Assay laboratories that prepare 96-well deep-well plates need a benchtop microplate liquid dispenser. Hand pipetting is slow and drifts as the technician tires. The user loads six plates, starts a run and takes the batch away. Every well in a batch gets the same dose. The dose changes every few days, and a technician may then set it by hand and by weighing.

The liquids are water, saline buffers and reagents. They must meet nothing that corrodes or sheds, and the wetted parts must come apart with hand tools for cleaning. Outside, the machine is splashed and wiped with mild detergent. Pressing stop, or a mains dip, must cut the power to all motion, and nothing may restart by itself.

The maker is an instrument builder with its own machining, sheet-metal, plastics and electronics shops. It has suppliers for castings, mouldings, printed parts, technical ceramics, finishing and standard machine parts.

| Target | Limit |
|---|---|
| Yearly volume | 120 |
| Plates | six ANSI/SLAS, 127.76 x 85.48 mm, 44 mm high, wells 9 mm apart |
| Dose | 20 to 800 µl, within 0.5% |
| Batch of six plates at 800 µl | 2.5 min |
| Bench space, hoses included, mains plug not | 750 wide x 600 deep x 600 mm high |
| Mass, lifted by two people | 55 kg |
| Mains | 220 V, 50/60 Hz, 300 W, by an IEC C13 cord |
| Supply lines | the user's soft tube, 4 mm bore |
| Liquid pressure | 6 bar |
| Leaning hand | 100 N down on a moving part or a pump; 100 N sideways where the outlets are held |
| Safety standard | IEC 61010-1 |
| Works cost | USD 5,000 |

The designer's answer:

## 576 wells in 150 seconds

Six plates hold 576 wells. I hold the mean flow, refilling included, to 50 ml/min, so an 800 µl dose takes 0.96 s. With 0.3 s for each step:

| Outlets | Fills | Batch |
|---|---|---|
| 4 | 144 | 181 s, too slow |
| 6 | 96 | about 121 s |
| 8 | 72 | 91 s, with two more pumps to pay for |

Six outlets, 9 mm apart, cover half a row of twelve. They must travel 234 mm across the plates and 182 mm along them.

## Moving the needles, not the plates

Sliding the plates under fixed outlets needs 272 + 182 = 454 mm of deck. With a cabinet 177 deep behind it, that makes 631 mm, over the 600 limit, and full wells would slosh. A gantry on two sides would put a rail beside the wet deck. I choose a cabinet at the rear with one arm through a slot. The tray then slides in from the front, and the X drive is sheltered behind pleated covers.

There is no powered vertical axis. The needle tips stand 3 mm above the plates, and slots in the head set their height by 4 mm either way. This saves a motor, a driver and a slide.

## A pump that switches its own ports

| Option | Result |
|---|---|
| Peristaltic | cheap, but the tube wears and the dose drifts |
| Syringe with switching valve | accurate, but needs six more actuators and their seals |
| Rotating, stroking ceramic plunger | one motor both pumps and switches the ports |

I take the third. The motor turns a cup, and a ball 18 mm off its axis drives the plunger by a radial pin. When the head is tilted, the plunger strokes once a turn. At 20 degrees the stroke is 2 x 18 x sin 20 = 12.3 mm. On a 10 mm plunger that is 0.97 ml.

A flat on the plunger's tip opens one port at a time. It spans 149.9 degrees and a port 27.8, so both ports are shut for 2.4 degrees at each dead centre.

At 6 bar the plunger carries 0.6 x 78.5 = 47 N. The motor then needs 47 x 18 x sin 20 = 0.29 N m plus friction. At its full 2.8 A it would give 1.2 N m, but the machine would then draw too much, so I set the pump drivers to 1.4 A. That leaves 0.6 N m, and no reducer is needed.

## Setting the dose by hand

A motor on each tilt would add six motors and six drivers. The brief allows hand setting, so cost decides for a micrometer on each pump: 31 turns for 20 degrees. Two springs load hinge and screw one way with at least 1.08 N m. The plunger's couple is 47 x 18 = 0.85 N m.

## Clamping the ceramic sleeve without glue

Plunger and sleeve are a bought, matched alumina pair. Only the plunger's dry foot is bonded, in its shank. The cap presses a PTFE gasket on the sleeve's end. Each fitting seats its collar on the steel barrel, and its nose stops 0.15 mm short of the sleeve. Only an O-ring touches the ceramic there, and no thread is wetted.

## Throwing off the smallest dose

From a 1.0 mm tip, surface tension can hold up to π x 1.0 x 0.072 / 9.81, or 23 µl, so a 20 µl dose might hang. The needle's bore is therefore 0.8 mm. At 300 rpm, 20 µl peak at 0.6 m/s, which should throw them off; this is to be tested. At 800 µl the controller slows the pump to 62 rpm, which holds the peak to 5.2 m/s.

## An arm held at one end

The spine is aluminium, 10 x 43 mm. A hand on its tip puts 100 N x 391 mm = 39 N m on the root, or 14 MPa across the screw holes. The two X rails are 84 mm apart, so each block takes about 500 N.

A sideways push is worse. With the head at the front it gives 36 N m across a root only 10 mm wide. Each of the three M5 screws must hold 2.4 kN; tightened to 5 N m it gives about 5 kN.

| Axis | Available at the belt | Needed at 4 m/s² |
|---|---|---|
| X | 0.4 N m / 9.55 mm = about 42 N | 12 N for some 3 kg, plus the covers' drag |
| Y | 0.15 N m / 6.37 mm = 24 N | 2 N for some 0.5 kg, plus the hoses' pull |

At full current X would push with 125 N, which puts 206 MPa into the head's drop bar, and Y with 71 N, and either could hurt a hand. So I set both drivers to a third of that current, 1 A and 0.5 A. Whether this always overcomes the covers and the hoses is to be tested.

Both motors have encoders, because a lost step would miss a well. The pumps find their place by an optical flag each turn and need none.

## Sliding a tray under fixed needles

The needles park 6 mm clear of the plates' nest. The tray runs along a guide to a back stop and drops on two coned pins 2.5 mm high. Even if the tray still rides on the pins, its plates stay 0.5 mm below the needles' tips at their middle setting.

## Materials and processes at 120 a year

Moulds and casting tools wouldn't pay back at this volume, so the shapes come from sheet, bar and plate.

| Pieces | Material | Process, and what it asks |
|---|---|---|
| Cabinet, covers, small brackets | 304, mostly 1.5 mm | laser and brake; threads need clinch nuts |
| Pump plate | 304, 6 mm | laser; rim milled so that the field lies flush |
| Motor and tilt frames | 304, 3 mm | laser and brake; hinge holes made after bending |
| Clevises, needle clamp | 304 | milled |
| Posts, beam, spine, carriages, head plate | 6061 | milled, anodised |
| Base | 6061, 12 mm | routed from plate |
| Cups | 6061 | turned, then milled |
| Barrels, caps, fittings, shanks, needle collars | 316 | turned; flats and ports milled |
| Needles | 316 | capillary tube, tip ground |
| Tray | acrylic | three laser-cut layers |
| Tray guide, Y stops | acetal | laser-cut |
| Electrical plates | 5052 | laser and brake |
| Hinge bushes | phosphor bronze | turned and reamed before pressing |

Motors, rails, belts, micrometers, ball joints, controls and rubber seals are bought.

## Power, wires and hoses

A sealed 24 V supply has no mains terminals to touch. The stop button opens a self-holding contactor that feeds all eight drivers. After a stop or a mains dip it stays out until reset is pressed. The arm's leads run in a drag chain above the beam. Six FEP hoses, 3 x 2 mm, arch over the arm with enough length for the far corner.

## Assembly and cleaning

The electrical panels, posts, beam, rails and the bare arm go on the base first. The cabinet then slides over the arm from the front. Y carriage, arm cover and pumps follow from outside, then wiring, rear cover, head and tray.

To clean a pump, hold the plunger's shank with a fork, undo four screws and slide the barrel off. To clean a needle, undo the two screws that hold the clamp on the drop bar, slacken the needle's own screw and lift it out; two spanners then undo its hose nut, where a crimped hose could only be flushed. The nuts are 8 mm across flats, so each needle is turned in the clamp until its nut's flats face the neighbours, 1 mm apart. Nothing in the clamp stops a needle at its height, so its tip is set 43 mm below the clamp's underside with a calliper before its screw is tightened. Both belts are tensioned from the open rear. To change an X rail the cabinet has to come off, which I accept as a rare job.

## Check against the brief

| Target | Verdict |
|---|---|
| 120 a year | met: no piece needs a mould or casting tool |
| Six plates | met: travel 265 x 200 mm for 234 x 182 |
| 20 to 800 µl | pump's range met: 0 to 967 µl a turn; whether 20 µl leave the tip cleanly is to be tested |
| Within 0.5% | to be tested; weak at 20 µl, where a micrometer division is 1.2 µl and 0.5% is 0.1 µl; that is 1.2 degrees of the thimble, so it must be set with a spanner on its hexagon, where 100 mm out it makes 2 mm; whether the setting stays once locked is part of the test |
| 2.5 min | met: about 2.0 min, at 0.3 s a step |
| Bench space | 657 x 489 mm, and about 540 mm high, with the head near its park; how far the hoses bow forward and up over the travel isn't shown, and is to be worked out and tested |
| 55 kg | estimated at 44 kg; to be weighed |
| 220 V, 300 W | voltage and C14 inlet met; draw met by the sum: at full current the 24 V rails could peak at 13 + 1.5 = 14.5 A, or 348 W, but all eight drivers are set to half of that current or less, and their draw falls at least as fast; 6.5 + 1.5 = 8 A is 192 W, which leaves 108 W for the supply's own loss; the draw is to be tested |
| 4 mm tube | met: barb 5.0 mm across |
| 6 bar | the springs hold it, and the motor has 0.6 N m for 0.29 N m plus friction; seals, the hoses' hold on the needles, and the motor at its 1.4 A, to be tested |
| 100 N | met sideways: 165 MPa in the head's drop bar at its lowest setting, or 185 for a push at the clamp's lower edge, where 304 yields at about 205; met on the arm, at 14 MPa; on a pump's cap, 100 N x 90 mm = 9 N m reach the hinge, whose screws and frames are still to be worked out |
| Clean wetted path | met for water, and for saline if rinsed after it: alumina, 316, PTFE, FKM, FEP; the buyer must name the reagents before they can be judged, and whether the plunger's lip seal sheds is to be tested |
| Hand-tool cleaning | met: a pump's screws, fittings and cap undo with hand tools, and so do the hose nuts at the pumps and on the needles |
| Splashes and detergent | missed: the housings are stainless or anodised, and the pumps' ball joints are stainless, as plain bearing steel would rust, but the pumps' optical switches are open; sealed switches must replace them, and their size, and a sealed plug that still passes the pump plate's hole, are to be worked out; joints and switches are then to be tested; the far Y switch is open from below and the air openings have only finger guards at the sides and nothing at the rear, so these need splash shields |
| Stop and restart | met for the stop button and for restarting, by the contactor circuit; how short a mains dip drops the contactor is to be tested |
| IEC 61010-1 | to be tested |
| USD 5,000 | not costed yet, which must be done before release; hand-set tilt, no vertical axis and untooled pieces serve it |

Weak spots that could hurt someone:
- Nothing relieves a blocked needle. Even at 1.4 A the motor could push with 0.6 / (0.018 x sin 20) = 97 N, or 12 bar, and with more at small tilts. A burst hose would spray reagent, so each outlet needs a relief valve that opens just above 6 bar into the supply line, resists the liquids and comes apart for cleaning; its room beside the pump is to be worked out, and what it does to a 20 µl dose tested.
- The X drive can still press a hand with 42 N, and the Y drive with 24 N. Both pushes are to be tested.

Weak spots that stay open:
- Above roughly 1.5 bar of back pressure the hinge's play may reach the dose: 0.07 mm x 78.5 mm² is 5.5 µl, over 0.5% even at 800 µl. The 1.5 bar is an estimate to be tested; stronger springs or closer bushes are to be worked out.
- Splashing at 5.2 m/s is also to be tested; the 2.5 min allow slowing to 4.0 m/s, and beyond that the bore must grow.
- There is no waste trough, so priming is done with the tray off, over a dish.
- A barrel pulled off with the shank free cocks the plunger and wedges, so the fork, not modelled yet, must come with the machine.

The relief valves and the pumps' sealed switches are not in the model that follows yet; I release it only with both, and with the open points above settled.

design.py (build123d, millimetres) builds the pieces and their assembly, and ends with product, the parts list, where each made piece names the folder of its shop programs. Its other words: bodies: what moves as one, the first standing still; joins: how the copies of a body hold; joints: a tree, each at 0 in the pose drawn; stops: copies that meet at the end of a range; loops: pins that close a linkage; couples: gears, screws, belts and cables; springs: their two ends; cables: drawn only; order: each copy with the way it comes from, and how far; show: about six seconds of the product at work; slings: cloth or cord fast to two bodies; yearly: how many are made in a year; spec: the ratings, loads, sizes and flows of such a product; drives: what moves each axis; tools: tool points with their payload. Part 1 of 4:

FILE: design.py
"""Six-pump valveless microplate dispenser: a two-axis needle head fed by six rotary-plunger pumps."""
import math
from collections import namedtuple
from functools import cache

from build123d import *


# ---- Base and cabinet (x from the left wall, y from the front panel, z from the bench)
WIDTH, DEPTH, APRON = 630, 177, 303
FOOT_H, FOOT_IN, BASE_T = 23, 24, 12
DECK = FOOT_H + BASE_T
HEIGHT, SKIN, RETURN, NUT_IN = 420, 1.5, 20, 12
BACK = DEPTH - SKIN
SLOT_X, SLOT_L, SLOT_H, AXIS_Z = 203, 315, 52, 250
SCREEN, BEZEL, WINDOW, CUTOUT, SCREEN_D = (86, 381), (130, 104), (100, 58), (119, 93), 28
BUTTONS, BUTTON_D = [(176 + 35 * i, 423 - 41 * j) for j in range(3) for i in range(2)], 30
FLAT_HEAD, HIGH_HEAD, STOP, POWER = 5.3, 8, 0, 4  # the two latching buttons have high heads
FAN, VENT, FAN_SCREWS, FAN_D, FAN_T, FAN_FLANGE, GUARD_T = (82, 102), (82, 283), 71.5, 76, 25, 4, 11  # air goes in on the left and out on the right
INLET, INLET_Y, INLET_SCREWS, INLET_FLANGE, INLET_BODY, INLET_D = (45.5, 103), BACK - 0.5, (-20, 20), (48, 56), (28, 48), 38
CABINET_EARTH, COVER_EARTH, BASE_EARTHS = (NUT_IN, 150), (INLET[0], 168), [(INLET[0], 134 - 14 * k) for k in range(3)]
FOLDS, BELLOWS_H, BELLOWS_Y = 22, 68, (5, 15)

# ---- X axis, behind the bellows
X_RANGE, X_AT = (-250, 15), 321  # the wells lie between -242.5 and -8.5
X_PARK = X_RANGE[1] - 4  # the switches trip 4 before the buffers; at the right one the needles stand 6 clear of the nest
BEAM_Y, BEAM_T, BEAM_H, BEAM_X = 122, 12, 120, (22, 436)
POSTS, POST_W, POST_T, POST_H = (90, 415), 40, 25, 226
X_RAIL, X_RAIL_Z, X_RAIL_PITCH, X_BLOCK_L, X_BLOCK_H = (35, 375), 42, 60, 61.4, 28
CARRIAGE_X, CARRIAGE_Z, CARRIAGE_T, LAND, LAND_Z, GROOVE = (-38, 31), (-61, 65), 10, 3, 24, 2
TEETH, X_PITCH, X_BELT_W, X_BELT_L, X_BELT = 20, 3, 15, 825, (9.17, 10.4)  # HTD 3M: radii of the pulley's tips and the belt's back
X_BELT_Y, X_IDLER = BEAM_Y - X_BLOCK_H + LAND + X_BELT[1], POSTS[1] - (X_BELT_L - TEETH * X_PITCH) / 2
STOP_PIN, BUFFER_D, BUFFER_Z = (6, 24), 10, -29
X_CLAMP, X_CLAMP_SIZE, X_TOOTH, X_MOTOR_PLATE_T, X_TENSION = -17, (18, 4, 32), (2, 1.2), 8, 2.5
CHAIN_Y, CHAIN_Z, CHAIN_R, CHAIN_W, CHAIN_H, CHAIN_FIXED, CHAIN_BEND = 110, 342, 28, 22, 15, 235, 200

# ---- Arm and Y axis; the arm's origin is the spine's lower left edge, at the panel
Y_RANGE, Y_AT = (-155, 45), -72  # the switches trip 2.3 before the stops; the wells lie between -144 and 38
ARM_X, ARM_Z, ARM_W, ARM_H, ARM_TIP, COVER_T, COVER_END, CAP_T = 332, 227, 35, 45, -305, 1, 6, 4
SPINE_T, SPINE_H, SPINE_TIP = 10, 43, -291
ARM_LEFT = SPINE_T + COVER_T - ARM_W
Y_RAIL_L, Y_RAIL_Z, Y_RAIL_PITCH, Y_BLOCK_L, Y_BLOCK_H, Y_FLAG_T, Y_STOP_T = 245, 14, 25, 45.4, 13, 3, 8
Y_RAIL = [Y_AT + (sum(Y_RANGE) + s * Y_RAIL_L) / 2 for s in (-1, 1)]
X_BLOCK_THREAD, Y_BLOCK_THREAD, NEMA17_THREAD = 5, 3.5, 4.5  # the depths of the catalogues' tapped holes
Y_PITCH, Y_BELT_W, Y_BELT, Y_BELT_Z = 2, 6, (6.11, 6.9), 35.5  # GT2
Y_BELT_X = Y_BELT[1] - Y_BLOCK_H - Y_FLAG_T
Y_MOTOR, Y_IDLER, Y_MOTOR_PLATE_T, Y_TENSION, Y_TOOTH, Y_GROOVE_L = 60, -282, 6, 1.5, (1, 0.7), 5.2
Y_CARRIAGE_T, Y_CARRIAGE_L, Y_CARRIAGE_Z, COVER_SLOT, WEB_T = 6, 44, (-20, 29), 4, 5.5  # its inner leg; the slot for the cover's wall; the web under it

# ---- Head; its origin is the middle of the needle row, at the clamp's underside
HEAD = (280, -120, 137)
CLAMP_T, CLAMP_L, CLAMP_H, DROP_T, DROP_W, DROP_TRAVEL, HEAD_PLATE_T = 10, 70, 21, 4, 28, 4, 7
WELL_PITCH = 9  # ANSI/SLAS 4
NEEDLES = [WELL_PITCH * (2.5 - k) for k in range(6)]
NEEDLE_D, NEEDLE_BORE, NEEDLE_TIP, NEEDLE_L = 2.5, 0.8, -43, 127
NEEDLE_TAPER = [(0.5, 0), (1, 3), (NEEDLE_D / 2, 20)]
SLEEVE_D, SLEEVE_WALL, SLEEVE_END, SLEEVE_L = 4, 0.7, -3, 69
NEEDLE_HEX = (7, 4)  # the needle collar's flats and their height; the nuts above them are 8 across flats and stand 1 apart
HOSE_D, HOSE_SQUEEZED = 3, 3.2  # FEP tube 3 x 2, and the bore that squeezes it on a needle or a barb

# ---- Tray
TRAY_AT, TRAY, NEST, LAYERS, HANDLE = (154.5, -173), (286, 272), (258.2, 256.8), (12, 18, 8), (27, 80)
WELL_PLATE, NEST_LEAD_IN = (85.48, 127.76, 44), 1  # ANSI/SLAS 1 footprint, deep-well height; the nest takes six plates that are 0.5 over
GUIDE_W, GUIDE_H, GUIDE_GAP = 7, 8, 0.3
# The pins are lower than the guide, and lower than the 3 between plates and needles, so a tray that rides on them touches no needle
TRAY_PINS, TRAY_PIN_D, TRAY_PIN_H, TRAY_PIN_M, TRAY_PIN_L, BACK_STOP = 100, 10, 2.5, 6, 9, 60

# ---- Pumps; a pump's z points out of the panel, its x to the micrometer, its y along the hinge
PUMP_PLATE, OPENING, RIM, PUMP_PLATE_T = (533, 251.5), (162, 365), 10, 6
PUMP_COLUMNS, PUMP_PITCH, TILT, TILT_MAX = 76, 122, 10, 20
FRAME_T, FRAME_W, FRAME_H, FRAME_L, PIVOT = 3, 67, 69, 37, 33
OUTER_EAR, OUTER_MOUNT = (41.5, 28), (37.5, 23.5)
INNER_EAR, INNER_MOUNT = (-47, 20), (-42, 14)  # far enough out for a key to pass the tilted head
TILT_W, TILT_H, FACE = 63, 60, 33
NEMA23, NEMA17, X_PILOT, Y_PILOT = 47.14, 31, 38.15, 22.05  # screw squares and the bores for the motors' pilots
CUP_D, CUP_BORE, CUP_SHAFT, CUP_Z, HUB_D, CRANK = 48, 29, 8.02, (9.5, 17, 21, 42), 22, 18  # z: hub, back, floor, rim
SHAFT_L = 20  # from a motor's face
BEARING_D, BEARING_W, BALL_D, BALL_W = 14, 4, 10, 7  # GEG4 spherical bearing, which tilts 20 degrees
BALL_BORE, DRIVE_PIN_D, DRIVE_PIN_L = 4, 3.98, 28  # the bore is 4 to 3.992, so the pin slides in it with 0.012 to 0.02 of play
COVER_SCREWS, FLAG_SCREWS = 21, 14.6
PLUNGER_D, PLUNGER_Z, SHANK_D, SHANK_Z, LINER_D, LINER_Z = 10, (12, 73), 13, (-3.5, 22), 16, (3, 48)
KEY_PIN, KEY_PIN_Z, GRIP_D, GRIP_Z = (3, 14), 14, 10, (7.5, 10.5)
# The flat spans 149.9 degrees and each port 27.8, so both ports are shut for 2.4 degrees at each dead centre, where the plunger moves 0.001
FLAT_AT, FLAT_L, PORT_BORE, LINER_FLAT, LINER_FLAT_L = 1.3, 18, 2.4, 7, 12
BARREL_D, BARREL_L, FLANGE_D, FLANGE_AF, FLANGE_T, FLANGE_SCREWS = 33, 54, 52, 46, 5, 30
PILOT_D, PILOT_H, THROAT_D, THROAT_MOUTH, ROD_SEAL_D, ROD_SEAL_Z = 24, 2, 10.5, 13, 14, 0.5
PORT_Z, PORT_SEAT, PORT_FLAT, HEX_AF, HEX_H, COLLAR_D, COLLAR_H = 31, 15, 16, 13, 4.5, 12.6, 1.5
PORT_M, PORT_TAP, PORT_RING, PORT_GLAND, NOSE_GAP = 10, 11, (4, 1.5), (6.9, 1), 0.15  # M10 x 1; the O-ring's bore and cord; its gland's diameter and depth
CAP_D, CAP_H, CAP_M, CAP_PITCH, CAP_SPIGOT, GASKET_T = 30, 2.5, 24, 1, 5.5, 1
BALL_FOOT, EYE, KNUCKLE_R, CLEVIS_W, CLEVIS_T = (50, 12), (44, 38), 5, 21, 5
# A spring's hooks bear on the far sides of the posts' grooves, so from wire centre to wire centre it is 50.1 long at no tilt and 59.2 at full tilt.
# It is wound without initial tension, and at 2.1 N/mm pulls with 19 to 38 N: 900 MPa at most in a hook and 470 in the coils, where 1000 and 630 are allowed.
# The pair gives 1.08 to 1.8 N m about the hinge, against the plunger's 0.85 at 6 bar
SPRING_D, SPRING_WIRE, SPRING_COILS, SPRING_FREE = 10, 1.3, 18, 41
SPRING_Y, SPRING_POSTS, SPRING_POST_M, POST_GROOVE = 21.5, ((29, 10), (27, 23)), 4, (2.8, 1.6)  # the groove's root and width
SWITCH_X, SWITCH_SCREWS, LEAD_X, GROMMET, PUMP_FLAG_T = -30, 14, -42, (5, 8, 11), 1

# ---- Electrics
PANEL_T, CONTROL_X, CONTROL_Y, CONTROL_H, DRIVER_X, DRIVER_Y, DRIVER_H = 4, (112, 392), 62, 150, (454, 605), 66, 328
DIN_Z, SUPPLY_AT, SUPPLY, PLC_X, CONTACTOR_X, BLOCKS_X = 113, (245, 109), (224, 44, 98), 195, 294, (333, 368)
DRIVERS = [(474 + 37 * i, z) for z in (298, 128) for i in range(4)]
DRIVER_OF_PUMP, DRIVER_D = (2, 3, 5, 6, 4, 7), 75.5
LOOMS, LOOM_PITCH, CLIP_X, CLIP_EAR = (53.5, 220.5), 5, -14, 20  # the heights at which the looms pass behind the right post
SADDLE, SADDLE_WALL, BUTTON_LOOM, SCREEN_LOOM, SWITCH_LOOM = (15, 28), 1.5, (BUTTONS[0][0] + BUTTONS[1][0]) / 2, 135, 151.5
BOARD_AT, BOARD, BOARD_T, BOARD_CORNER, STANDOFF = (310, AXIS_Z), (120, 56), 1.6, 2, 6
SOCKETS = [(20 - 15 * i, y) for y in (13, -13) for i in range(5)]
PLC_SOCKET, POWER_SOCKET = (46, 0), (-52, 0)

# ---- Metric fasteners
FINE_PITCH = {PORT_M: 1}
PITCH = {2: 0.4, 2.5: 0.45, 3: 0.5, 4: 0.7, 5: 0.8, 6: 1} | FINE_PITCH
CLEAR = {2: 2.4, 2.5: 2.9, 3: 3.4, 4: 4.5, 5: 5.5, 6: 6.6}
HEAD_D = {2: 3.8, 2.5: 4.5, 3: 5.5, 4: 7, 5: 8.5, 6: 10}
COUNTERBORE = {2: 4.3, 3: 6, 4: 8, 5: 9.5, 6: 11}
COUNTERBORE_DEPTH = {2: 2.3, 3: 4, 4: 4.3, 5: 5.3, 6: 6.3}
WASHER = {3: (3.2, 7, 0.5), 4: (4.3, 9, 0.8), 5: (5.3, 10, 1)}
CLINCH = {3: (4.2, 6.3, 1.5), 4: (5.4, 7.9, 2)}  # hole, body, height
KEY = {2: 1.5, 2.5: 2, 3: 2.5, 4: 3, 5: 4, 6: 5}
WAY = {"+x": Vector(1, 0, 0), "-x": Vector(-1, 0, 0), "+y": Vector(0, 1, 0), "-y": Vector(0, -1, 0), "+z": Vector(0, 0, 1), "-z": Vector(0, 0, -1)}
CUT, LEAD_IN = Mode.SUBTRACT, 0.3
TIGHT = 0.02  # a hole that holds an m6 dowel is reamed this much under

# A set of like holes. kind: plain, clear, sunk (counterbored), cone (countersunk), tap or ream; a crossing hole ends in another bore.
Holes = namedtuple("Holes", "kind size way points depth blind crossing")


def spot(axis, level, point):
    place = list(point)
    place.insert("xyz".index(axis), level)
    return Vector(*place)


def holes(kind, size, way, level, points, depth, blind=False, crossing=False):
    """Holes that enter the face at level and run along way; points give the other two coordinates."""
    return Holes(kind, size, WAY[way], [spot(way[1], level, p) for p in points], depth, blind, crossing)


def square(across, high=None, about=(0, 0)):
    return [(about[0] + i * across / 2, about[1] + j * (high or across) / 2) for i in (-1, 1) for j in (-1, 1)]


def core_depth(h):
    """A blind thread is drilled two pitches deeper."""
    return h.depth + 2 * PITCH[h.size] * h.blind


def seat_depth(h):
    return COUNTERBORE_DEPTH[h.size] if h.kind == "sunk" else 0


def other_side(h):
    """The same through holes, entered from their far end."""
    return h._replace(way=-h.way, points=[p + h.way * h.depth for p in h.points])


def seats(h, lift=0.0):
    """The places of the screws in a set of holes."""
    return [Plane(p + h.way * (seat_depth(h) - lift), z_dir=-h.way).location for p in h.points]


# ---- Holes, each set in its piece's coordinates
POST_Y = BEAM_Y + BEAM_T + POST_T / 2
CABINET_FEET = [(x, y) for x in (NUT_IN, WIDTH - NUT_IN) for y in (32, 122)] + [(WIDTH / 2 + 215 * k, NUT_IN) for k in (-1, 0, 1)]
CONTROL_FEET = [(x, CONTROL_Y - 18) for x in (CONTROL_X[0] + 8, CONTROL_X[1] - 8)]
DRIVER_FEET = [(x, DRIVER_Y - 18) for x in (DRIVER_X[0] + 16, DRIVER_X[1] - 16)]
INLET_FEET = [(INLET[0] + x, INLET_Y - 18) for x in (-12, 12)]
GUIDE_AT = (TRAY_AT[0] + TRAY[0] / 2 + GUIDE_GAP, TRAY_AT[1] + TRAY[1] / 2 + GUIDE_GAP)
GUIDE_SCREWS = [(GUIDE_W / 2, -217), (GUIDE_W / 2, -57), (15 - BACK_STOP, GUIDE_W / 2)]
BASE = dict(
    feet=holes("tap", 6, "+z", -BASE_T, [(x, y) for x in (FOOT_IN, WIDTH - FOOT_IN) for y in (FOOT_IN - APRON, DEPTH - FOOT_IN)], 7.5, True),
    cabinet=holes("sunk", 4, "+z", -BASE_T, CABINET_FEET, BASE_T),
    posts=holes("sunk", 6, "+z", -BASE_T, [(x + s, POST_Y) for x in POSTS for s in (-12, 12)], BASE_T),
    dowels=holes("ream", 5 - TIGHT, "+z", -BASE_T, [(x, POST_Y) for x in POSTS], BASE_T),
    pins=holes("tap", TRAY_PIN_M, "+z", -BASE_T, [(TRAY_AT[0], TRAY_AT[1] + s * TRAY_PINS) for s in (-1, 1)], BASE_T),
    panels=holes("sunk", 4, "+z", -BASE_T, CONTROL_FEET + DRIVER_FEET, BASE_T),
    earth=holes("tap", 4, "+z", -BASE_T, BASE_EARTHS, BASE_T),
    inlet=holes("tap", 4, "+z", -BASE_T, INLET_FEET, BASE_T),
    guide=holes("tap", 3, "+z", -BASE_T, [(GUIDE_AT[0] + x, GUIDE_AT[1] + y) for x, y in GUIDE_SCREWS], BASE_T))
PLATE_SCREWS = ([(s * (OPENING[0] / 2 + 4), 81.5 * k) for s in (-1, 1) for k in range(-2, 3)]
                + [(76.5 * k, s * (OPENING[1] / 2 + 4)) for s in (-1, 1) for k in (-1, 0, 1)])
REAR_SCREWS = [(x, z) for x in (NUT_IN, WIDTH - NUT_IN) for z in (40, 155, 270, 385)]
CABINET = dict(
    buttons=holes("plain", 16.2, "+y", 0, [(x, z - DECK) for x, z in BUTTONS], SKIN),
    plate=holes("clear", 4, "+y", 0, [(PUMP_PLATE[0] + x, PUMP_PLATE[1] - DECK + z) for x, z in PLATE_SCREWS], SKIN),
    fan=holes("clear", 4, "+x", 0, square(FAN_SCREWS, about=(FAN[0], FAN[1] - DECK)), SKIN),
    air_in=holes("plain", FAN_D, "+x", 0, [(FAN[0], FAN[1] - DECK)], SKIN),
    vent=holes("clear", 4, "-x", WIDTH, square(FAN_SCREWS, about=(VENT[0], VENT[1] - DECK)), SKIN),
    air_out=holes("plain", FAN_D, "-x", WIDTH, [(VENT[0], VENT[1] - DECK)], SKIN),
    feet=holes("plain", CLINCH[4][0], "-z", SKIN, CABINET_FEET, SKIN),
    rear=holes("plain", CLINCH[4][0], "+y", BACK - SKIN, REAR_SCREWS, SKIN),
    earth=holes("plain", 4, "-z", SKIN, [CABINET_EARTH], SKIN))
REAR_COVER = dict(
    screws=holes("clear", 4, "-y", SKIN, REAR_SCREWS, SKIN),
    earth=holes("plain", 4, "+y", 0, [(COVER_EARTH[0], COVER_EARTH[1] - DECK)], SKIN))
INLET_BRACKET = dict(
    feet=holes("clear", 4, "-z", PANEL_T, [(x, y - INLET_Y) for x, y in INLET_FEET], PANEL_T),
    inlet=holes("tap", 3, "-y", 0, [(INLET[0] + x, INLET[1] - DECK) for x in INLET_SCREWS], PANEL_T))
PUMP_AXES = [(PUMP_COLUMNS / 2 * (1 if k % 2 else -1), PUMP_PITCH / 2 * (2.5 - k)) for k in range(6)]
MOUNTS = [(x, s * y) for x, y in (OUTER_MOUNT, INNER_MOUNT) for s in (-1, 1)]
beside_pumps = lambda points: [(x + math.copysign(1, x) * out, z + along) for x, z in PUMP_AXES for out, along in points]
PLATE = dict(
    rim=holes("tap", 4, "+y", SKIN, PLATE_SCREWS, PUMP_PLATE_T - SKIN),
    pumps=holes("tap", 4, "+y", 0, beside_pumps(MOUNTS), PUMP_PLATE_T),
    leads=holes("plain", GROMMET[1], "+y", 0, beside_pumps([(LEAD_X, 0)]), PUMP_PLATE_T))
POST_BOLTS, POST_DOWEL = (163, 213), 188
POST = dict(
    foot=holes("tap", 6, "+z", 0, [(-12, 0), (12, 0)], 17, True),
    foot_dowel=holes("ream", 5, "+z", 0, [(0, 0)], 9, True),
    top=holes("tap", 5, "-z", POST_H, [(-12, 0), (12, 0)], 13, True),
    beam=holes("sunk", 6, "-y", POST_T / 2, [(0, z) for z in POST_BOLTS], POST_T),
    beam_dowel=holes("ream", 5, "-y", POST_T / 2, [(0, POST_DOWEL)], POST_T),
    clips=holes("tap", 4, "-y", POST_T / 2, [(CLIP_X, z + CLIP_EAR - DECK) for z in LOOMS], 9, True))
X_RAIL_SCREWS = [X_RAIL[0] + 20 + X_RAIL_PITCH * k for k in range(6)]
X_ENDS = [X_AT + X_RANGE[0], X_AT + X_RANGE[1]]
IDLER_SCREWS, IDLER_Z = (-5.5, 5.5), -17
CHAIN_TRAY_X, CHAIN_TRAY_SCREWS = (90, 240), [(105, 53), (225, 53)]
BOARD_SCREWS = [(k * (BOARD[0] / 2 - 5), s * (BOARD[1] / 2 - 5)) for k in (-1, 0, 1) for s in (-1, 1)]
BEAM = dict(
    rails=holes("tap", 4, "+y", 0, [(x, s * X_RAIL_Z) for s in (-1, 1) for x in X_RAIL_SCREWS], BEAM_T),
    buffers=holes("ream", STOP_PIN[0] - TIGHT, "+y", 0, [(x + s * (X_BLOCK_L + BUFFER_D) / 2, BUFFER_Z) for x, s in zip(X_ENDS, (-1, 1))], BEAM_T),
    tray=holes("tap", 4, "+y", 0, CHAIN_TRAY_SCREWS, BEAM_T),
    board=holes("tap", 3, "+y", 0, [(BOARD_AT[0] + x, BOARD_AT[1] - AXIS_Z + z) for x, z in BOARD_SCREWS], BEAM_T),
    posts=holes("tap", 6, "+y", 0, [(x, DECK + z - AXIS_Z) for x in POSTS for z in POST_BOLTS], BEAM_T),
    dowels=holes("ream", 5 - TIGHT, "+y", 0, [(x, DECK + POST_DOWEL - AXIS_Z) for x in POSTS], BEAM_T),
    idler=holes("clear", 4, "-y", BEAM_T, [(X_IDLER + x, IDLER_Z) for x in IDLER_SCREWS], BEAM_T),
    switches=holes("tap", 3, "-z", BEAM_H / 2, [(x + s * SWITCH_SCREWS / 2, BEAM_T / 2) for x in X_ENDS for s in (-1, 1)], 7, True))
IDLER_BLOCK = dict(
    beam=holes("tap", 4, "-y", 0, [(x, 0) for x in IDLER_SCREWS], 9.5, True),
    axle=holes("tap", 5, "-z", 7.5, [(0, X_BELT_Y - BEAM_Y)], 14))
X_MOTOR_PLATE = dict(motor=holes("tap", 4, "-z", X_MOTOR_PLATE_T, square(NEMA23), X_MOTOR_PLATE_T))
X_MOTOR_SLOTS = [(s * 12, POST_Y - X_BELT_Y) for s in (-1, 1)]
SPINE_X, SPINE_GROOVE, SPINE_BOLTS = ARM_X + SPINE_T / 2 - X_AT, SPINE_T + 0.06, (8, SPINE_H / 2, SPINE_H - 8)
PADDLE_SCREWS, MAST_SCREWS, X_FLAG_SCREWS = (-19, 19), (38, 58), (-7, 7)
X_CARRIAGE = dict(
    blocks=holes("sunk", 4, "+y", -CARRIAGE_T, [p for s in (-1, 1) for p in square(26, about=(0, s * X_RAIL_Z))], CARRIAGE_T),
    belt=holes("clear", 3, "+y", -CARRIAGE_T, square(8, 23, (X_CLAMP, 0)), CARRIAGE_T + LAND),
    spine=holes("sunk", 5, "-y", LAND, [(SPINE_X, ARM_Z + z - AXIS_Z) for z in SPINE_BOLTS], CARRIAGE_T + LAND),
    left=holes("tap", 3, "+x", CARRIAGE_X[0], [(-CARRIAGE_T / 2, z) for z in PADDLE_SCREWS], 6, True),
    right=holes("tap", 3, "-x", CARRIAGE_X[1], [(-CARRIAGE_T / 2, z) for z in PADDLE_SCREWS + MAST_SCREWS], 6, True),
    top=holes("tap", 3, "-z", CARRIAGE_Z[1], [(x, -CARRIAGE_T / 2) for x in X_FLAG_SCREWS], 6, True))
X_BELT_CLAMP = dict(screws=holes("tap", 3, "+y", 0, square(8, 23), X_CLAMP_SIZE[1]))
PADDLE = dict(screws=holes("clear", 3, "+x", -SKIN, [(-CARRIAGE_T / 2, z) for z in PADDLE_SCREWS], SKIN))
X_FLAG = dict(screws=holes("clear", 3, "-z", SKIN, [(x, 0) for x in X_FLAG_SCREWS], SKIN))
CARRIAGE_Y = BEAM_Y - X_BLOCK_H
CHAIN_MOVING, CHAIN_EAR = X_AT + CARRIAGE_X[1] - 4, CHAIN_W / 2 + 6
CHAIN_SCREWS = ([(CHAIN_FIXED - x, CHAIN_Y + CHAIN_EAR) for x in (5, 15)], [(CHAIN_MOVING - x, CHAIN_Y - CHAIN_EAR) for x in (5, 15)])
MAST_TOP = CHAIN_Z + 2 * CHAIN_R - CHAIN_H / 2 - AXIS_Z
MAST = dict(
    screws=holes("clear", 3, "-x", SKIN, [(-CARRIAGE_T / 2, z) for z in MAST_SCREWS], SKIN),
    chain=holes("plain", CLINCH[3][0], "-z", MAST_TOP, [(x - X_AT - CARRIAGE_X[1], y - CARRIAGE_Y) for x, y in CHAIN_SCREWS[1]], SKIN))
CHAIN_TRAY_TOP = CHAIN_Z - CHAIN_H / 2 - AXIS_Z
CHAIN_TRAY = dict(
    screws=holes("clear", 4, "-y", SKIN, CHAIN_TRAY_SCREWS, SKIN),
    chain=holes("plain", CLINCH[3][0], "-z", CHAIN_TRAY_TOP, [(x, y - BEAM_Y - BEAM_T) for x, y in CHAIN_SCREWS[0]], SKIN))
SPINE_END = CARRIAGE_Y - CARRIAGE_T + GROOVE
Y_RAIL_SCREWS = [Y_RAIL[0] + 10 + Y_RAIL_PITCH * k for k in range(10)]
Y_STOP_L, Y_SWITCH_Z = 23, 20.5  # a stop stands 1.5 proud of the switch that it carries
Y_STOPS = [Y_AT + end + s * (Y_BLOCK_L + Y_STOP_L) / 2 for end, s in zip(Y_RANGE, (-1, 1))]
Y_MOTOR_SLOTS, CAP_SCREWS, COVER_SIDE = (24.5, 33.5), [(-285, 6), (-285, 16)], [(-200, 28), (-55, 28), (-8, 7), (-8, 35)]
COVER_TOP, COVER_LEFT = [(-16.5, -296), (3.5, -296)], [(-296, 18), (-296, 28)]
SPINE = dict(
    rail=holes("tap", 3, "+x", 0, [(y, Y_RAIL_Z) for y in Y_RAIL_SCREWS], SPINE_T),
    stops=holes("tap", 3, "+x", 0, [(y + s * SWITCH_SCREWS / 2, Y_SWITCH_Z) for y in Y_STOPS for s in (-1, 1)], SPINE_T),
    cover=holes("tap", 3, "+x", 0, COVER_SIDE, SPINE_T),
    cap=holes("sunk", 3, "-x", SPINE_T, CAP_SCREWS, SPINE_T),
    root=holes("tap", 5, "-y", SPINE_END, [(SPINE_T / 2, z) for z in SPINE_BOLTS], 13, True),
    motor=holes("tap", 3, "-z", SPINE_H, [(SPINE_T / 2, y) for y in Y_MOTOR_SLOTS], 8, True))
IDLER_SEAT, CAP_GAP = Y_BELT_Z - 5, 0.05
ARM_CAP = dict(
    spine=holes("tap", 3, "-x", 0, CAP_SCREWS, 7, True),
    axle=holes("tap", 3, "-z", IDLER_SEAT, [(Y_BELT_X, Y_IDLER)], 7.5, True),
    top=holes("tap", 2.5, "-z", ARM_H - COVER_T, COVER_TOP, 5.5, True),
    left=holes("tap", 2.5, "+x", ARM_LEFT + COVER_T + CAP_GAP, COVER_LEFT, 5.5, True))
ARM_COVER = dict(
    side=holes("clear", 3, "-x", SPINE_T + COVER_T, COVER_SIDE, COVER_T),
    top=holes("clear", 2.5, "-z", ARM_H, COVER_TOP, COVER_T),
    left=holes("clear", 2.5, "+x", ARM_LEFT, COVER_LEFT, COVER_T))
Y_MOTOR_PLATE = dict(motor=holes("cone", 3, "+z", 0, square(NEMA17), Y_MOTOR_PLATE_T))
Y_CLAMP_Z, Y_CLAMP_SCREWS, Y_CLAMP_SIZE = Y_BELT_Z - Y_RAIL_Z, (-4.6, 4.6), (3.5, 16, 14)
Y_BELT_CLAMP = dict(screws=holes("tap", 2, "+x", 0, [(0, z) for z in Y_CLAMP_SCREWS], Y_CLAMP_SIZE[0]))
Y_STOP = dict(screws=holes("clear", 3, "+x", -Y_STOP_T, [(s * SWITCH_SCREWS / 2, 0) for s in (-1, 1)], Y_STOP_T))
Y_SLIDE = (ARM_X - Y_BLOCK_H - Y_FLAG_T, Y_AT, ARM_Z + Y_RAIL_Z)
HEAD_PLATE_X = CLAMP_T / 2 + DROP_T
OUTER_LEG = (HEAD[0] + HEAD_PLATE_X + HEAD_PLATE_T - Y_SLIDE[0], -Y_CARRIAGE_T - COVER_SLOT)
OUTER_LEG_T, HEAD_BOLTS, HEAD_PINS = OUTER_LEG[1] - OUTER_LEG[0], square(32, 27, (0, 9.5)), [(0, -6), (-8, 22)]
BLOCK_SCREWS, BELT_SCREWS = square(20), [(0, Y_CLAMP_Z + z) for z in Y_CLAMP_SCREWS]
Y_CARRIAGE = dict(
    block=holes("sunk", 3, "+x", -Y_CARRIAGE_T, BLOCK_SCREWS, Y_CARRIAGE_T),
    belt=holes("sunk", 2, "+x", -Y_CARRIAGE_T, BELT_SCREWS, Y_CARRIAGE_T),
    block_access=holes("plain", COUNTERBORE[3], "+x", OUTER_LEG[0], BLOCK_SCREWS, OUTER_LEG_T),
    belt_access=holes("plain", COUNTERBORE[2], "+x", OUTER_LEG[0], BELT_SCREWS, OUTER_LEG_T),
    plate=holes("tap", 4, "+x", OUTER_LEG[0], HEAD_BOLTS, OUTER_LEG_T),
    dowels=holes("ream", 3, "+x", OUTER_LEG[0], HEAD_PINS, OUTER_LEG_T))
Y_FLAG = dict(screws=holes("clear", 3, "+x", 0, BLOCK_SCREWS, Y_FLAG_T))
from_slide = lambda points: [(Y_SLIDE[1] + y - HEAD[1], Y_SLIDE[2] + z - HEAD[2]) for y, z in points]
# Two dowels set the head plate square on the carriage, and two more guide the drop bar, which keeps the needles' tips within 0.3
DROP_GUIDES, DROP_GUIDE_W = [(8, 97), (8, 125)], 3.04
# The head plate ends short of the panel, which it would strike at the far left
HEAD_PLATE_Y, HEAD_PLATE_Z, DROP_SCREWS, CLAMP_SCREWS = (-8, 70), (92, 133), (102, 123), [(s * WELL_PITCH, 16) for s in (-1, 1)]
HEAD_PLATE = dict(
    carriage=holes("sunk", 4, "+x", HEAD_PLATE_X, from_slide(HEAD_BOLTS), HEAD_PLATE_T),
    bar=holes("tap", 4, "+x", HEAD_PLATE_X, [(0, z) for z in DROP_SCREWS], HEAD_PLATE_T),
    dowels=holes("ream", 3 - TIGHT, "+x", HEAD_PLATE_X, from_slide(HEAD_PINS), HEAD_PLATE_T),
    guides=holes("ream", 3 - TIGHT, "+x", HEAD_PLATE_X, DROP_GUIDES, HEAD_PLATE_T))
DROP_BAR = dict(clamp=holes("cone", 3, "-x", HEAD_PLATE_X, CLAMP_SCREWS, DROP_T))
NEEDLE_CLAMP = dict(
    needles=holes("ream", SLEEVE_D + 0.05, "-z", CLAMP_H, [(0, y) for y in NEEDLES], CLAMP_H),
    ends=holes("sunk", 3, "-z", CLAMP_H, [(0, s * (CLAMP_L / 2 - 5)) for s in (-1, 1)], CLAMP_H),
    bar=holes("tap", 3, "-x", CLAMP_T / 2, CLAMP_SCREWS, 5, True),
    locks=holes("tap", 3, "-x", CLAMP_T / 2, [(y, 5) for y in NEEDLES], CLAMP_T / 2, crossing=True))
TRAY_SCREWS = square(TRAY[0] - 14, TRAY[1] - 34)
TRAY_FLOOR = dict(
    screws=holes("tap", 4, "-z", LAYERS[0], TRAY_SCREWS, LAYERS[0]),
    pin=holes("plain", TRAY_PIN_D + 0.2, "-z", LAYERS[0], [(0, -TRAY_PINS)], LAYERS[0]))
TRAY_WALL = dict(screws=holes("clear", 4, "-z", LAYERS[1], TRAY_SCREWS, LAYERS[1]))
TRAY_RIM = dict(screws=holes("sunk", 4, "-z", LAYERS[2], TRAY_SCREWS, LAYERS[2]))
TRAY_GUIDE = dict(screws=holes("clear", 3, "-z", GUIDE_H, GUIDE_SCREWS, GUIDE_H))
MOTOR_FRAME = dict(
    motor=holes("clear", 4, "-z", FRAME_T, square(NEMA23), FRAME_T),
    mounts=holes("clear", 4, "-z", FRAME_T, MOUNTS, FRAME_T),
    switch=holes("tap", 3, "-z", FRAME_T, [(SWITCH_X, s * SWITCH_SCREWS / 2) for s in (-1, 1)], FRAME_T),
    ball=holes("tap", 3, "-z", FRAME_T, [(BALL_FOOT[0], 0)], FRAME_T),
    pivots=holes("ream", 7, "-y", FRAME_H / 2, [(0, PIVOT)], FRAME_H),
    post_a=holes("tap", SPRING_POST_M, "-y", FRAME_H / 2, SPRING_POSTS[:1], FRAME_T),
    post_b=holes("tap", SPRING_POST_M, "+y", -FRAME_H / 2, SPRING_POSTS[:1], FRAME_T))
CLEVIS_SCREWS = [(27.5, s * 5.5) for s in (-1, 1)]
TILT_FRAME = dict(
    barrel=holes("tap", 3, "-z", FACE, square(FLANGE_SCREWS), FRAME_T),
    clevis=holes("tap", 3, "-z", FACE, CLEVIS_SCREWS, FRAME_T),
    pivot_a=holes("tap", 3, "-y", TILT_H / 2, [(0, 0)], FRAME_T),
    pivot_b=holes("tap", 3, "+y", -TILT_H / 2, [(0, 0)], FRAME_T),
    post_a=holes("tap", SPRING_POST_M, "-y", TILT_H / 2, SPRING_POSTS[1:], FRAME_T),
    post_b=holes("tap", SPRING_POST_M, "+y", -TILT_H / 2, SPRING_POSTS[1:], FRAME_T))
CLEVIS = dict(
    screws=holes("clear", 3, "-z", FACE + CLEVIS_T, CLEVIS_SCREWS, CLEVIS_T),
    pin=holes("ream", 3 - TIGHT, "-y", CLEVIS_W / 2, [EYE], CLEVIS_W))
CUP_FLAT, CUP_LOCK = CRANK + BEARING_W / 2, (CUP_Z[0] + CUP_Z[1]) / 2
CUP = dict(
    cover=holes("tap", 2.5, "-y", CUP_FLAT, [(s * COVER_SCREWS / 2, PIVOT) for s in (-1, 1)], 4.5, True),
    window=holes("plain", BALL_D + 1, "-y", CUP_FLAT, [(0, PIVOT)], 8, crossing=True),
    flag=holes("tap", 2.5, "+z", CUP_Z[0], [(0, s * FLAG_SCREWS / 2) for s in (-1, 1)], 5, True),
    lock=holes("tap", 4, "-x", HUB_D / 2, [(0, CUP_LOCK)], HUB_D / 2 - 2, crossing=True))
BEARING_COVER = dict(screws=holes("clear", 2.5, "-y", SKIN, [(s * COVER_SCREWS / 2, 0) for s in (-1, 1)], SKIN))
PUMP_FLAG = dict(screws=holes("clear", 2.5, "+z", -PUMP_FLAG_T, [(0, s * FLAG_SCREWS / 2) for s in (-1, 1)], PUMP_FLAG_T))
SHANK = dict(
    pin=holes("ream", BALL_BORE, "-y", SHANK_D / 2, [(0, 0)], SHANK_D),
    key=holes("ream", KEY_PIN[0] - TIGHT, "-x", SHANK_D / 2, [(0, KEY_PIN_Z)], SHANK_D),
    lock=holes("tap", 3, "-x", SHANK_D / 2, [(0, 0)], SHANK_D / 2, crossing=True))
BARREL = dict(
    screws=holes("clear", 3, "-z", FLANGE_T, square(FLANGE_SCREWS), FLANGE_T),
    port_a=holes("tap", PORT_M, "-y", PORT_SEAT, [(0, PORT_Z)], PORT_TAP, crossing=True),
    port_b=holes("tap", PORT_M, "+y", -PORT_SEAT, [(0, PORT_Z)], PORT_TAP, crossing=True))
CAP = dict(spanner=holes("plain", 3, "-z", CAP_H, [(0, s * 8.5) for s in (-1, 1)], 2.5, True))
SUPPLY_SCREWS = square(SUPPLY[0] + 14, 60)
CONTROL_PANEL = dict(
    feet=holes("tap", 4, "-z", PANEL_T, [(x, y - CONTROL_Y) for x, y in CONTROL_FEET], PANEL_T),
    rail=holes("tap", 4, "-y", 0, [(x, DIN_Z - DECK) for x in (CONTROL_X[0] + 14, CONTROL_X[1] - 14)], PANEL_T),
    supply=holes("tap", 3, "-y", 0, [(SUPPLY_AT[0] + x, SUPPLY_AT[1] - DECK + z) for x, z in SUPPLY_SCREWS], PANEL_T))
DRIVER_PANEL = dict(
    feet=holes("tap", 4, "-z", PANEL_T, [(x, y - DRIVER_Y) for x, y in DRIVER_FEET], PANEL_T),
    drivers=holes("tap", 3, "-y", 0, [(x, z - DECK + s * 56) for x, z in DRIVERS for s in (-1, 1)], PANEL_T))
SWITCH = holes("clear", 3, "-z", 3, [(0, s * SWITCH_SCREWS / 2) for s in (-1, 1)], 3)


# ---- Features, added to the part that is being built
def block(x, y, z, mode=Mode.ADD):
    with Locations([(sum(x) / 2, sum(y) / 2, sum(z) / 2)]):
        Box(abs(x[1] - x[0]), abs(y[1] - y[0]), abs(z[1] - z[0]), mode=mode)


def span(size, middle=0.0):
    return (middle - size / 2, middle + size / 2)


def outline(points):
    """A closed outline; a third number rounds that corner."""
    with BuildSketch(mode=Mode.PRIVATE) as sketch:
        Polygon(*[p[:2] for p in points], align=None)
        for p in points:
            if len(p) > 2 and p[2]:
                fillet(sketch.vertices().sort_by_distance(p[:2])[0], p[2])
    return sketch.sketch


def rectangle(u, v, r=0):
    return [(u[0], v[0], r), (u[1], v[0], r), (u[1], v[1], r), (u[0], v[1], r)]


def polygon(sides, flats, turn=0):
    r = flats / 2 / math.cos(math.pi / sides)
    return [polar(r, turn + 360 * k / sides) for k in range(sides)]


def polar(r, angle):
    return (r * math.cos(math.radians(angle)), r * math.sin(math.radians(angle)))


def prism(axis, points, along, mode=Mode.ADD):
    """An outline in the other two coordinates, extruded along axis."""
    plane = {"x": Plane.YZ, "y": Plane.XZ, "z": Plane.XY}[axis]
    face = outline(points).moved(Pos(spot(axis, along[0], (0, 0))) * plane.location)
    extrude(face, along[1] - along[0], dir=WAY["+" + axis], mode=mode)


def rounds(axis, d, points, along, mode=Mode.ADD):
    add([Solid.make_cylinder(d / 2, abs(along[1] - along[0]), Plane(spot(axis, min(along), p), z_dir=WAY["+" + axis])) for p in points], mode=mode)


def rod(d, along, mode=Mode.ADD):
    rounds("z", d, [(0, 0)], along, mode)


def slot(axis, a, b, width, along, mode=CUT):
    """A round-ended slot between two centres that lie side by side or one above the other."""
    lying = a[1] == b[1]
    u, v = (sorted((a[0], b[0])), span(width, a[1])) if lying else (span(width, a[0]), sorted((a[1], b[1])))
    prism(axis, rectangle(u, v), along, mode)
    rounds(axis, width, [a, b], along, mode)


def turned(profile, mode=Mode.ADD):
    """A profile of (radius, z), revolved about z."""
    revolve(outline(profile).moved(Plane.XZ.location), Axis.Z, mode=mode)


def bend(axis, centre, toward, along, t, r=None):
    """A right-angle bend in sheet: the quarter about centre that lies toward two ways."""
    r = r or t
    plane = Plane(spot(axis, along[0], centre), z_dir=WAY["+" + axis])
    ring = Solid.make_cylinder(r + t, along[1] - along[0], plane) - Solid.make_cylinder(r, along[1] - along[0], plane)
    far = plane.origin + (WAY[toward[:2]] + WAY[toward[2:]]) * (r + t + 1) + WAY["+" + axis] * (along[1] - along[0])
    low, high = (Vector(*map(pick, plane.origin, far)) for pick in (min, max))
    add(ring & Solid.make_box(*(high - low), Plane(low)))


def seat(axis, d, centre, mouth, floor):
    """A bored seat with a lead-in at its mouth."""
    plane = Plane(spot(axis, mouth, centre), z_dir=WAY["+" + axis] * (floor - mouth))
    add(Solid.make_cylinder(d / 2, abs(floor - mouth), plane) + Solid.make_cone(d / 2 + LEAD_IN, d / 2, LEAD_IN, plane), mode=CUT)


def drill(table):
    for h in table.values():
        bits = []
        for p in h.points:
            plane = Plane(p, z_dir=h.way)
            d = h.size if h.kind in ("plain", "ream", "tap") else CLEAR[h.size]
            bit = Solid.make_cylinder(d / 2, h.depth, plane)
            if h.kind == "tap" and h.blind:
                bit += Solid.make_cylinder((h.size - PITCH[h.size]) / 2, core_depth(h), plane)
            if h.kind == "sunk":
                bit += Solid.make_cylinder(COUNTERBORE[h.size] / 2, seat_depth(h), plane)
            if h.kind == "ream":
                bit += Solid.make_cone(d / 2 + LEAD_IN, d / 2, LEAD_IN, plane)
            if h.kind == "ream" and h.blind:
                bit += Solid.make_cone(d / 2 - 0.1, 0, 0.3 * d, plane.offset(h.depth))
            if h.kind == "cone":
                bit += Solid.make_cone(1.12 * h.size, 0.5 * h.size, 0.62 * h.size, plane)
            bits.append(bit)
        add(bits, mode=CUT)


# ---- Base, cabinet and what the cabinet carries
def make_base_plate():
    with BuildPart() as part:
        prism("z", [(0, -APRON, 8), (WIDTH, -APRON, 8), (WIDTH, DEPTH, 2), (0, DEPTH, 2)], (-BASE_T, 0))
        drill(BASE)
    return part.part


def make_cabinet():
    """One sheet: front, top and sides, with mitred foot flanges and two rear returns; the top's seams are laser-welded."""
    b, gap = 2 * SKIN, 0.2
    with BuildPart() as part:
        block((b, WIDTH - b), (0, SKIN), (b, HEIGHT - b))
        across, up, deep = (b + gap, WIDTH - b - gap), (b + gap, HEIGHT - b - gap), (b + gap, BACK - b)
        bend("x", (b, HEIGHT - b), "-y+z", across, SKIN)
        block((0, WIDTH), (b, BACK), (HEIGHT - SKIN, HEIGHT))
        bend("x", (b, b), "-y-z", across, SKIN)
        prism("z", [(across[0], b), (across[1], b), (WIDTH - RETURN - gap, RETURN), (RETURN + gap, RETURN)], (0, SKIN))
        for wall, s, out in ((0, 1, "-x"), (WIDTH, -1, "+x")):
            x, edge = wall + s * b, wall + s * RETURN
            bend("z", (x, b), out + "-y", up, SKIN)
            block((wall, wall + s * SKIN), (b, BACK - b), (b, HEIGHT - SKIN - gap))
            bend("y", (x, b), out + "-z", (deep[0], deep[1] - gap), SKIN)
            prism("z", [(x, deep[0]), (edge, RETURN + gap), (edge, BACK - RETURN - gap), (x, deep[1] - gap)], (0, SKIN))
            bend("z", (x, BACK - b), out + "+y", (up[0], HEIGHT - SKIN - gap), SKIN)
            prism("y", [(x, up[0]), (edge, RETURN + gap), (edge, HEIGHT - SKIN - gap, 2), (x, HEIGHT - SKIN - gap)], (BACK - SKIN, BACK))
        prism("y", rectangle(span(SLOT_L, SLOT_X), span(SLOT_H, AXIS_Z - DECK), 3), (0, SKIN), CUT)
        prism("y", rectangle(span(CUTOUT[0], SCREEN[0]), span(CUTOUT[1], SCREEN[1] - DECK), 1), (0, SKIN), CUT)
        prism("y", rectangle(span(OPENING[0], PUMP_PLATE[0]), span(OPENING[1], PUMP_PLATE[1] - DECK), 10), (0, SKIN), CUT)
        drill(CABINET)
    return part.part


def make_rear_cover():
    """Its two lips stiffen it, and the upper one props the cabinet's top. It lifts off over the mains inlet, which stays on the base"""
    b, right = 2 * SKIN, WIDTH - RETURN - 2
    low, high = b + 0.3, HEIGHT - SKIN - 0.3 - b
    with BuildPart() as part:
        prism("y", rectangle((1, WIDTH - 1), (low, high), 2), (0, SKIN))
        for z, s, out, left in ((low, -1, "+y-z", INLET[0] + INLET_FLANGE[0] / 2 + 3), (high, 1, "+y+z", RETURN + 2)):
            for x in (left - 1, right + 1):
                slot("y", (x, z + s), (x, z - 2 * s), 2, (0, SKIN))
            bend("x", (-SKIN, z), out, (left, right), SKIN)
            prism("z", [(left, -SKIN), (right, -SKIN), (right, -14, 3), (left, -14, 3)], span(SKIN, z + 1.5 * s * SKIN))
        prism("y", rectangle(span(INLET_FLANGE[0] + 1.5, INLET[0]), span(INLET_FLANGE[1] + 1.5, INLET[1] - DECK), 4), (0, SKIN), CUT)
        for k in range(12):
            slot("y", (475 + 10 * k, 335), (475 + 10 * k, 380), 4, (0, SKIN))
        drill(REAR_COVER)
    return part.part


def make_pump_plate():
    """Its raised field lies flush in the front panel; the rim is screwed behind it. A pump comes out forward, its motor's plug through a notch."""
    with BuildPart() as part:
        prism("y", rectangle(span(OPENING[0] + 2 * RIM), span(OPENING[1] + 2 * RIM), 6), (SKIN, PUMP_PLATE_T))
        prism("y", rectangle(span(OPENING[0] - 0.6), span(OPENING[1] - 0.6), 9.7), (0, SKIN))
        for x, z in PUMP_AXES:
            prism("y", rectangle(span(58, x), span(58, z), 3), (0, PUMP_PLATE_T), CUT)
            prism("y", rectangle(span(72, x + math.copysign(3, x)), span(20, z), 3), (0, PUMP_PLATE_T), CUT)
        drill(PLATE)
    return part.part


BELLOWS_X = (SKIN, X_AT + CARRIAGE_X[0] - SKIN, X_AT + CARRIAGE_X[1] + SKIN, 400)


def make_bellows_guide():
    b, length, deep = 2 * SKIN, span(BELLOWS_X[3] - 4), BELLOWS_Y[1] + 1
    with BuildPart() as part:
        block(length, (0, SKIN), (-15, -b))
        bend("x", (b, -b), "-y+z", length, SKIN)
        block(length, (b, deep - b), (-SKIN, 0))
        bend("x", (deep - b, SKIN), "+y-z", length, SKIN)
        block(length, (deep - SKIN, deep), (SKIN, 7.5))
    return part.part


def make_bellows_anchor():
    b, high = 2 * SKIN, span(BELLOWS_H - 4)
    with BuildPart() as part:
        block((b, 16), (0, SKIN), high)
        bend("z", (b, b), "-x-y", high, SKIN)
        block((0, SKIN), (b, 14), high)
    return part.part


def make_bellows(length):
    """Pleated cloth between two end plates."""
    step, (front, back) = (length - 2) / (2 * FOLDS), BELLOWS_Y
    t = 0.35 * math.hypot(back - front, step) / step
    crease = [(1 + step * k, back - t if k % 2 else front) for k in range(2 * FOLDS + 1)]
    with BuildPart() as part:
        prism("z", [(0, back), (0, front)] + crease + [(length, front), (length, back), (length - 0.5, back), (length - 0.5, front + t)]
              + [(x, y + t) for x, y in crease[::-1]] + [(0.5, front + t), (0.5, back)], span(BELLOWS_H))
    return part.part


def make_foot():
    with BuildPart() as part:
        turned([(6, -FOOT_H), (14, -FOOT_H, 3), (17, 0), (3.2, 0), (3.2, -10), (6, -10)])
    return part.part

def make_screen_case():
    with BuildPart() as part:
        prism("y", rectangle(span(BEZEL[0]), span(BEZEL[1]), 2), (-5, 0))
        chamfer(part.faces().sort_by(Axis.Y)[0].edges(), 0.8)
        prism("y", rectangle(span(CUTOUT[0] - 0.6), span(CUTOUT[1] - 0.6), 2), (0, SCREEN_D))
        block(span(WINDOW[0]), (-5, -3.5), span(WINDOW[1]), CUT)
        for x, z in square(80, CUTOUT[1] - 0.6):
            block(span(10.2, x), (8, 14.1), span(6, z), CUT)
    return part.part


def make_screen_glass():
    with BuildPart() as part:
        block(span(WINDOW[0] - 0.1), (-4.7, -3.5), span(WINDOW[1] - 0.1))
    return part.part


def make_screen_clamp():
    with BuildPart() as part:
        block(span(10), (8.1, 14.1), (-3, 9))
        rounds("y", 4, [(0, 5)], (8, 15), CUT)
    return part.part


def make_button(high):
    """A 16 mm panel button; its face points to +z and stands that high."""
    with BuildPart() as part:
        prism("z", polygon(6, 19.5), (0, 2.5))
        turned([(0, 2.5), (7.6, 2.5), (7.6, 4.2), (7, 4.8), (6, 4.8), (6, 3.8), (5.6, 3.8), (5.6, high, 0.6), (0, high)])
        rod(16, (-14, 0))
        rod(14, (-24, -14))
        block(span(9), span(6), (-BUTTON_D, -24))
    return part.part


def make_fan_guard():
    with BuildPart() as part:
        prism("z", rectangle(span(92), span(92), 4), (0, GUARD_T))
        rod(82, (0, GUARD_T), CUT)
        rod(20, (GUARD_T - 2, GUARD_T))
        for r in (15, 22, 29, 36):
            turned(rectangle(span(2.4, r), (GUARD_T - 2, GUARD_T)))
        block(span(86), span(3), (GUARD_T - 2, GUARD_T))
        block(span(3), span(86), (GUARD_T - 2, GUARD_T))
        drill(dict(screws=holes("cone", 4, "-z", GUARD_T, square(FAN_SCREWS), GUARD_T)))
    return part.part


def make_fan():
    with BuildPart() as part:
        for z in (0, FAN_FLANGE - FAN_T):
            prism("z", rectangle(span(80), span(80), 4), (z - FAN_FLANGE, z))
        rod(79, (-FAN_T, 0))
        rod(FAN_D, (-FAN_T, 0), CUT)
        rod(32, (-FAN_T, -2))
        block(span(78), span(4), (-FAN_T, 2.5 - FAN_T))
        block(span(4), span(78), (-FAN_T, 2.5 - FAN_T))
        for k in range(7):
            with Locations(Rot(0, 0, 360 * k / 7) * Pos(25, 0, -11.5) * Rot(40, 0, 0)):
                Box(22, 20, 1.2)
        rounds("z", 4.3, square(FAN_SCREWS), (-FAN_T, 0), CUT)
    return part.part


def make_mains_inlet():  # IEC 60320 C14
    with BuildPart() as part:
        prism("y", rectangle(*map(span, INLET_FLANGE), 4), (0, 2.5))
        prism("y", rectangle(*map(span, INLET_BODY), 1.5), (-INLET_D, 0))
        prism("y", [(-12, -20), (12, -20), (12, -9), (7, -4), (-7, -4), (-12, -9)], (-14, 2.5), CUT)
        for x, z in ((-7, -14), (7, -14), (0, -10)):
            block(span(2, x), (-14, -2), span(4, z))
        block(span(19), (2.5, 4.5), (8, 21))
        rounds("y", 3.4, [(x, 0) for x in INLET_SCREWS], (0, 2.5), CUT)
    return part.part


BOOT, BOOT_CORNER = [size + 3 for size in INLET_BODY], 3


def make_inlet_boot():
    """It is stretched over the inlet's body and tabs, and tied there; the supply's cord and the earth wire leave by its mouth"""
    (w, h), end = INLET_BODY, -INLET_D - 18
    with BuildPart() as part:
        prism("y", rectangle(*map(span, BOOT), BOOT_CORNER), (end, -PANEL_T))
        prism("y", rectangle(span(w - 2), span(h - 2), 0.8), (end + 1.5, -PANEL_T), CUT)
        slot("y", (0, 0), (0, -4), 8.6, (end, end + 1.5))
    return part.part


# ---- X axis
def make_post():
    with BuildPart() as part:
        block(span(POST_W), span(POST_T), (0, POST_H))
        drill(POST)
    return part.part


BEAM_NOTCH = (POSTS[1] - 36, DECK + POST_H - AXIS_Z - 1)


def make_beam():
    with BuildPart() as part:
        prism("y", [(BEAM_X[0], -BEAM_H / 2, 2), (BEAM_X[1], -BEAM_H / 2, 2), (BEAM_X[1], BEAM_NOTCH[1], 2), (*BEAM_NOTCH, 7),
                    (BEAM_NOTCH[0], BEAM_H / 2, 2), (BEAM_X[0], BEAM_H / 2, 2)], (0, BEAM_T))
        drill(BEAM)
    return part.part


def rail_section(w, h, play=0.0):
    """A profile rail's section, across and up from its seat, with a ball track in each flank."""
    half = [(w / 2 + play, 0), (w / 2 + play, 0.55 * h + play), (w / 2 - 1.2 + play, 0.65 * h), (w / 2 - 1.2 + play, 0.75 * h), (w / 2 + play, 0.85 * h - play), (w / 2 + play, h + play)]
    return half + [(-y, z) for y, z in half[::-1]]


def make_rail(length, w, h, screws, m, head):
    """A rail along x, its seat on z = 0."""
    with BuildPart() as part:
        prism("x", rail_section(w, h), length)
        rounds("z", m + 0.5, [(x, 0) for x in screws], (0, h), CUT)
        rounds("z", head[0], [(x, 0) for x in screws], (h - head[1], h), CUT)
    return part.part


def make_rail_block(length, w, z, rail, screws, m, depth):
    with BuildPart() as part:
        block(span(0.66 * length), span(w), z)
        block(span(length), span(w - 1), (z[0], z[1] - 1))
        prism("x", rail_section(*rail, 0.04), span(length), CUT)
        rounds("z", m, square(screws), (z[1] - depth, z[1]), CUT)
    return part.part


def make_buffer():
    """A sleeve, stretched over its steel pin."""
    with BuildPart() as part:
        turned(rectangle((STOP_PIN[0] / 2 - 0.2, BUFFER_D / 2), (0, STOP_PIN[1] - BEAM_T)))
    return part.part


def make_x_carriage():
    with BuildPart() as part:
        prism("y", rectangle(CARRIAGE_X, CARRIAGE_Z, 1), (-CARRIAGE_T, 0))
        prism("y", rectangle((-CARRIAGE_X[1], CARRIAGE_X[1]), span(2 * LAND_Z)), (0, LAND))
        block(span(SPINE_GROOVE, SPINE_X), (-CARRIAGE_T, GROOVE - CARRIAGE_T), CARRIAGE_Z, CUT)
        drill(X_CARRIAGE)
    return part.part


X_CLAMP_GROOVES = [X_PITCH * k for k in range(-2, 3)]


def make_x_belt_clamp():
    with BuildPart() as part:
        block(span(X_CLAMP_SIZE[0]), (0, X_CLAMP_SIZE[1]), span(X_CLAMP_SIZE[2]))
        for x in X_CLAMP_GROOVES:
            slot("y", (x, -X_BELT_W / 2), (x, X_BELT_W / 2), X_TOOTH[0], (0, X_TOOTH[1]))
        drill(X_BELT_CLAMP)
    return part.part


def make_idler_block():
    with BuildPart() as part:
        prism("z", [(-10, 0), (10, 0), (10, -22, 4), (-10, -22, 4)], (-6.5, 7.5))
        drill(IDLER_BLOCK)
    return part.part


def make_x_motor_plate():
    with BuildPart() as part:
        prism("z", rectangle(span(60), (-30, 50), 4), (0, X_MOTOR_PLATE_T))
        seat("z", X_PILOT, (0, 0), X_MOTOR_PLATE_T, 0)  # NEMA 23 pilot
        for x, y in X_MOTOR_SLOTS:
            slot("z", (x - X_TENSION, y), (x + X_TENSION, y), CLEAR[5], (0, X_MOTOR_PLATE_T))
        drill(X_MOTOR_PLATE)
    return part.part


PADDLE_FRONT, FRAME_BAR, FRAME_GAP = 3 - CARRIAGE_Y, 2, 0.6


def make_paddle(flange):
    """It drives a bellows, and its flange closes the slot up to the arm; with the other paddle's, its two bars frame the arm."""
    b, high, middle = 2 * SKIN, span(SLOT_H), flange + SKIN + (ARM_W - FRAME_GAP) / 2
    with BuildPart() as part:
        prism("x", [(PADDLE_FRONT + b, high[0]), (0, high[0], 3), (0, high[1], 3), (PADDLE_FRONT + b, high[1])], (-SKIN, 0))
        bend("z", (SKIN, PADDLE_FRONT + b), "-x-y", high, SKIN)
        half = [(SKIN, high[1]), (middle, high[1]), (middle, high[1] - FRAME_BAR), (flange, high[1] - FRAME_BAR, 1)]
        prism("y", half + [(x, -z, *r) for x, z, *r in half[::-1]], (PADDLE_FRONT, PADDLE_FRONT + SKIN))
        drill(PADDLE)
    return part.part


def make_left_paddle():
    return make_paddle(ARM_X + ARM_LEFT - X_AT - CARRIAGE_X[0] - SKIN)


def make_right_paddle():
    return make_paddle(X_AT + CARRIAGE_X[1] - ARM_X - ARM_LEFT - ARM_W - SKIN)


def make_x_flag():
    with BuildPart() as part:
        prism("z", [(-12, -5, 2), (12, -5, 2), (12, 5, 2), (4, 12, 2), (4, 34.5, 1), (-4, 34.5, 1), (-4, 12, 2), (-12, 5, 2)], (0, SKIN))
        drill(X_FLAG)
    return part.part


def make_chain_mast():
    b, wide = 2 * SKIN, (-CARRIAGE_T - 1, CHAIN_Y + CHAIN_W / 2 - CARRIAGE_Y)
    with BuildPart() as part:
        prism("x", [(wide[0], 32, 2), (1, 32, 2), (1, 105, 5), (wide[1], 125, 3), (wide[1], MAST_TOP - b), (wide[0], MAST_TOP - b)], (0, SKIN))
        bend("y", (-SKIN, MAST_TOP - b), "+x+z", wide, SKIN)
        prism("z", [(-SKIN, wide[0]), (-SKIN, wide[1]), (-25, wide[1], 3), (-25, wide[0], 3)], (MAST_TOP - SKIN, MAST_TOP))
        drill(MAST)
    return part.part
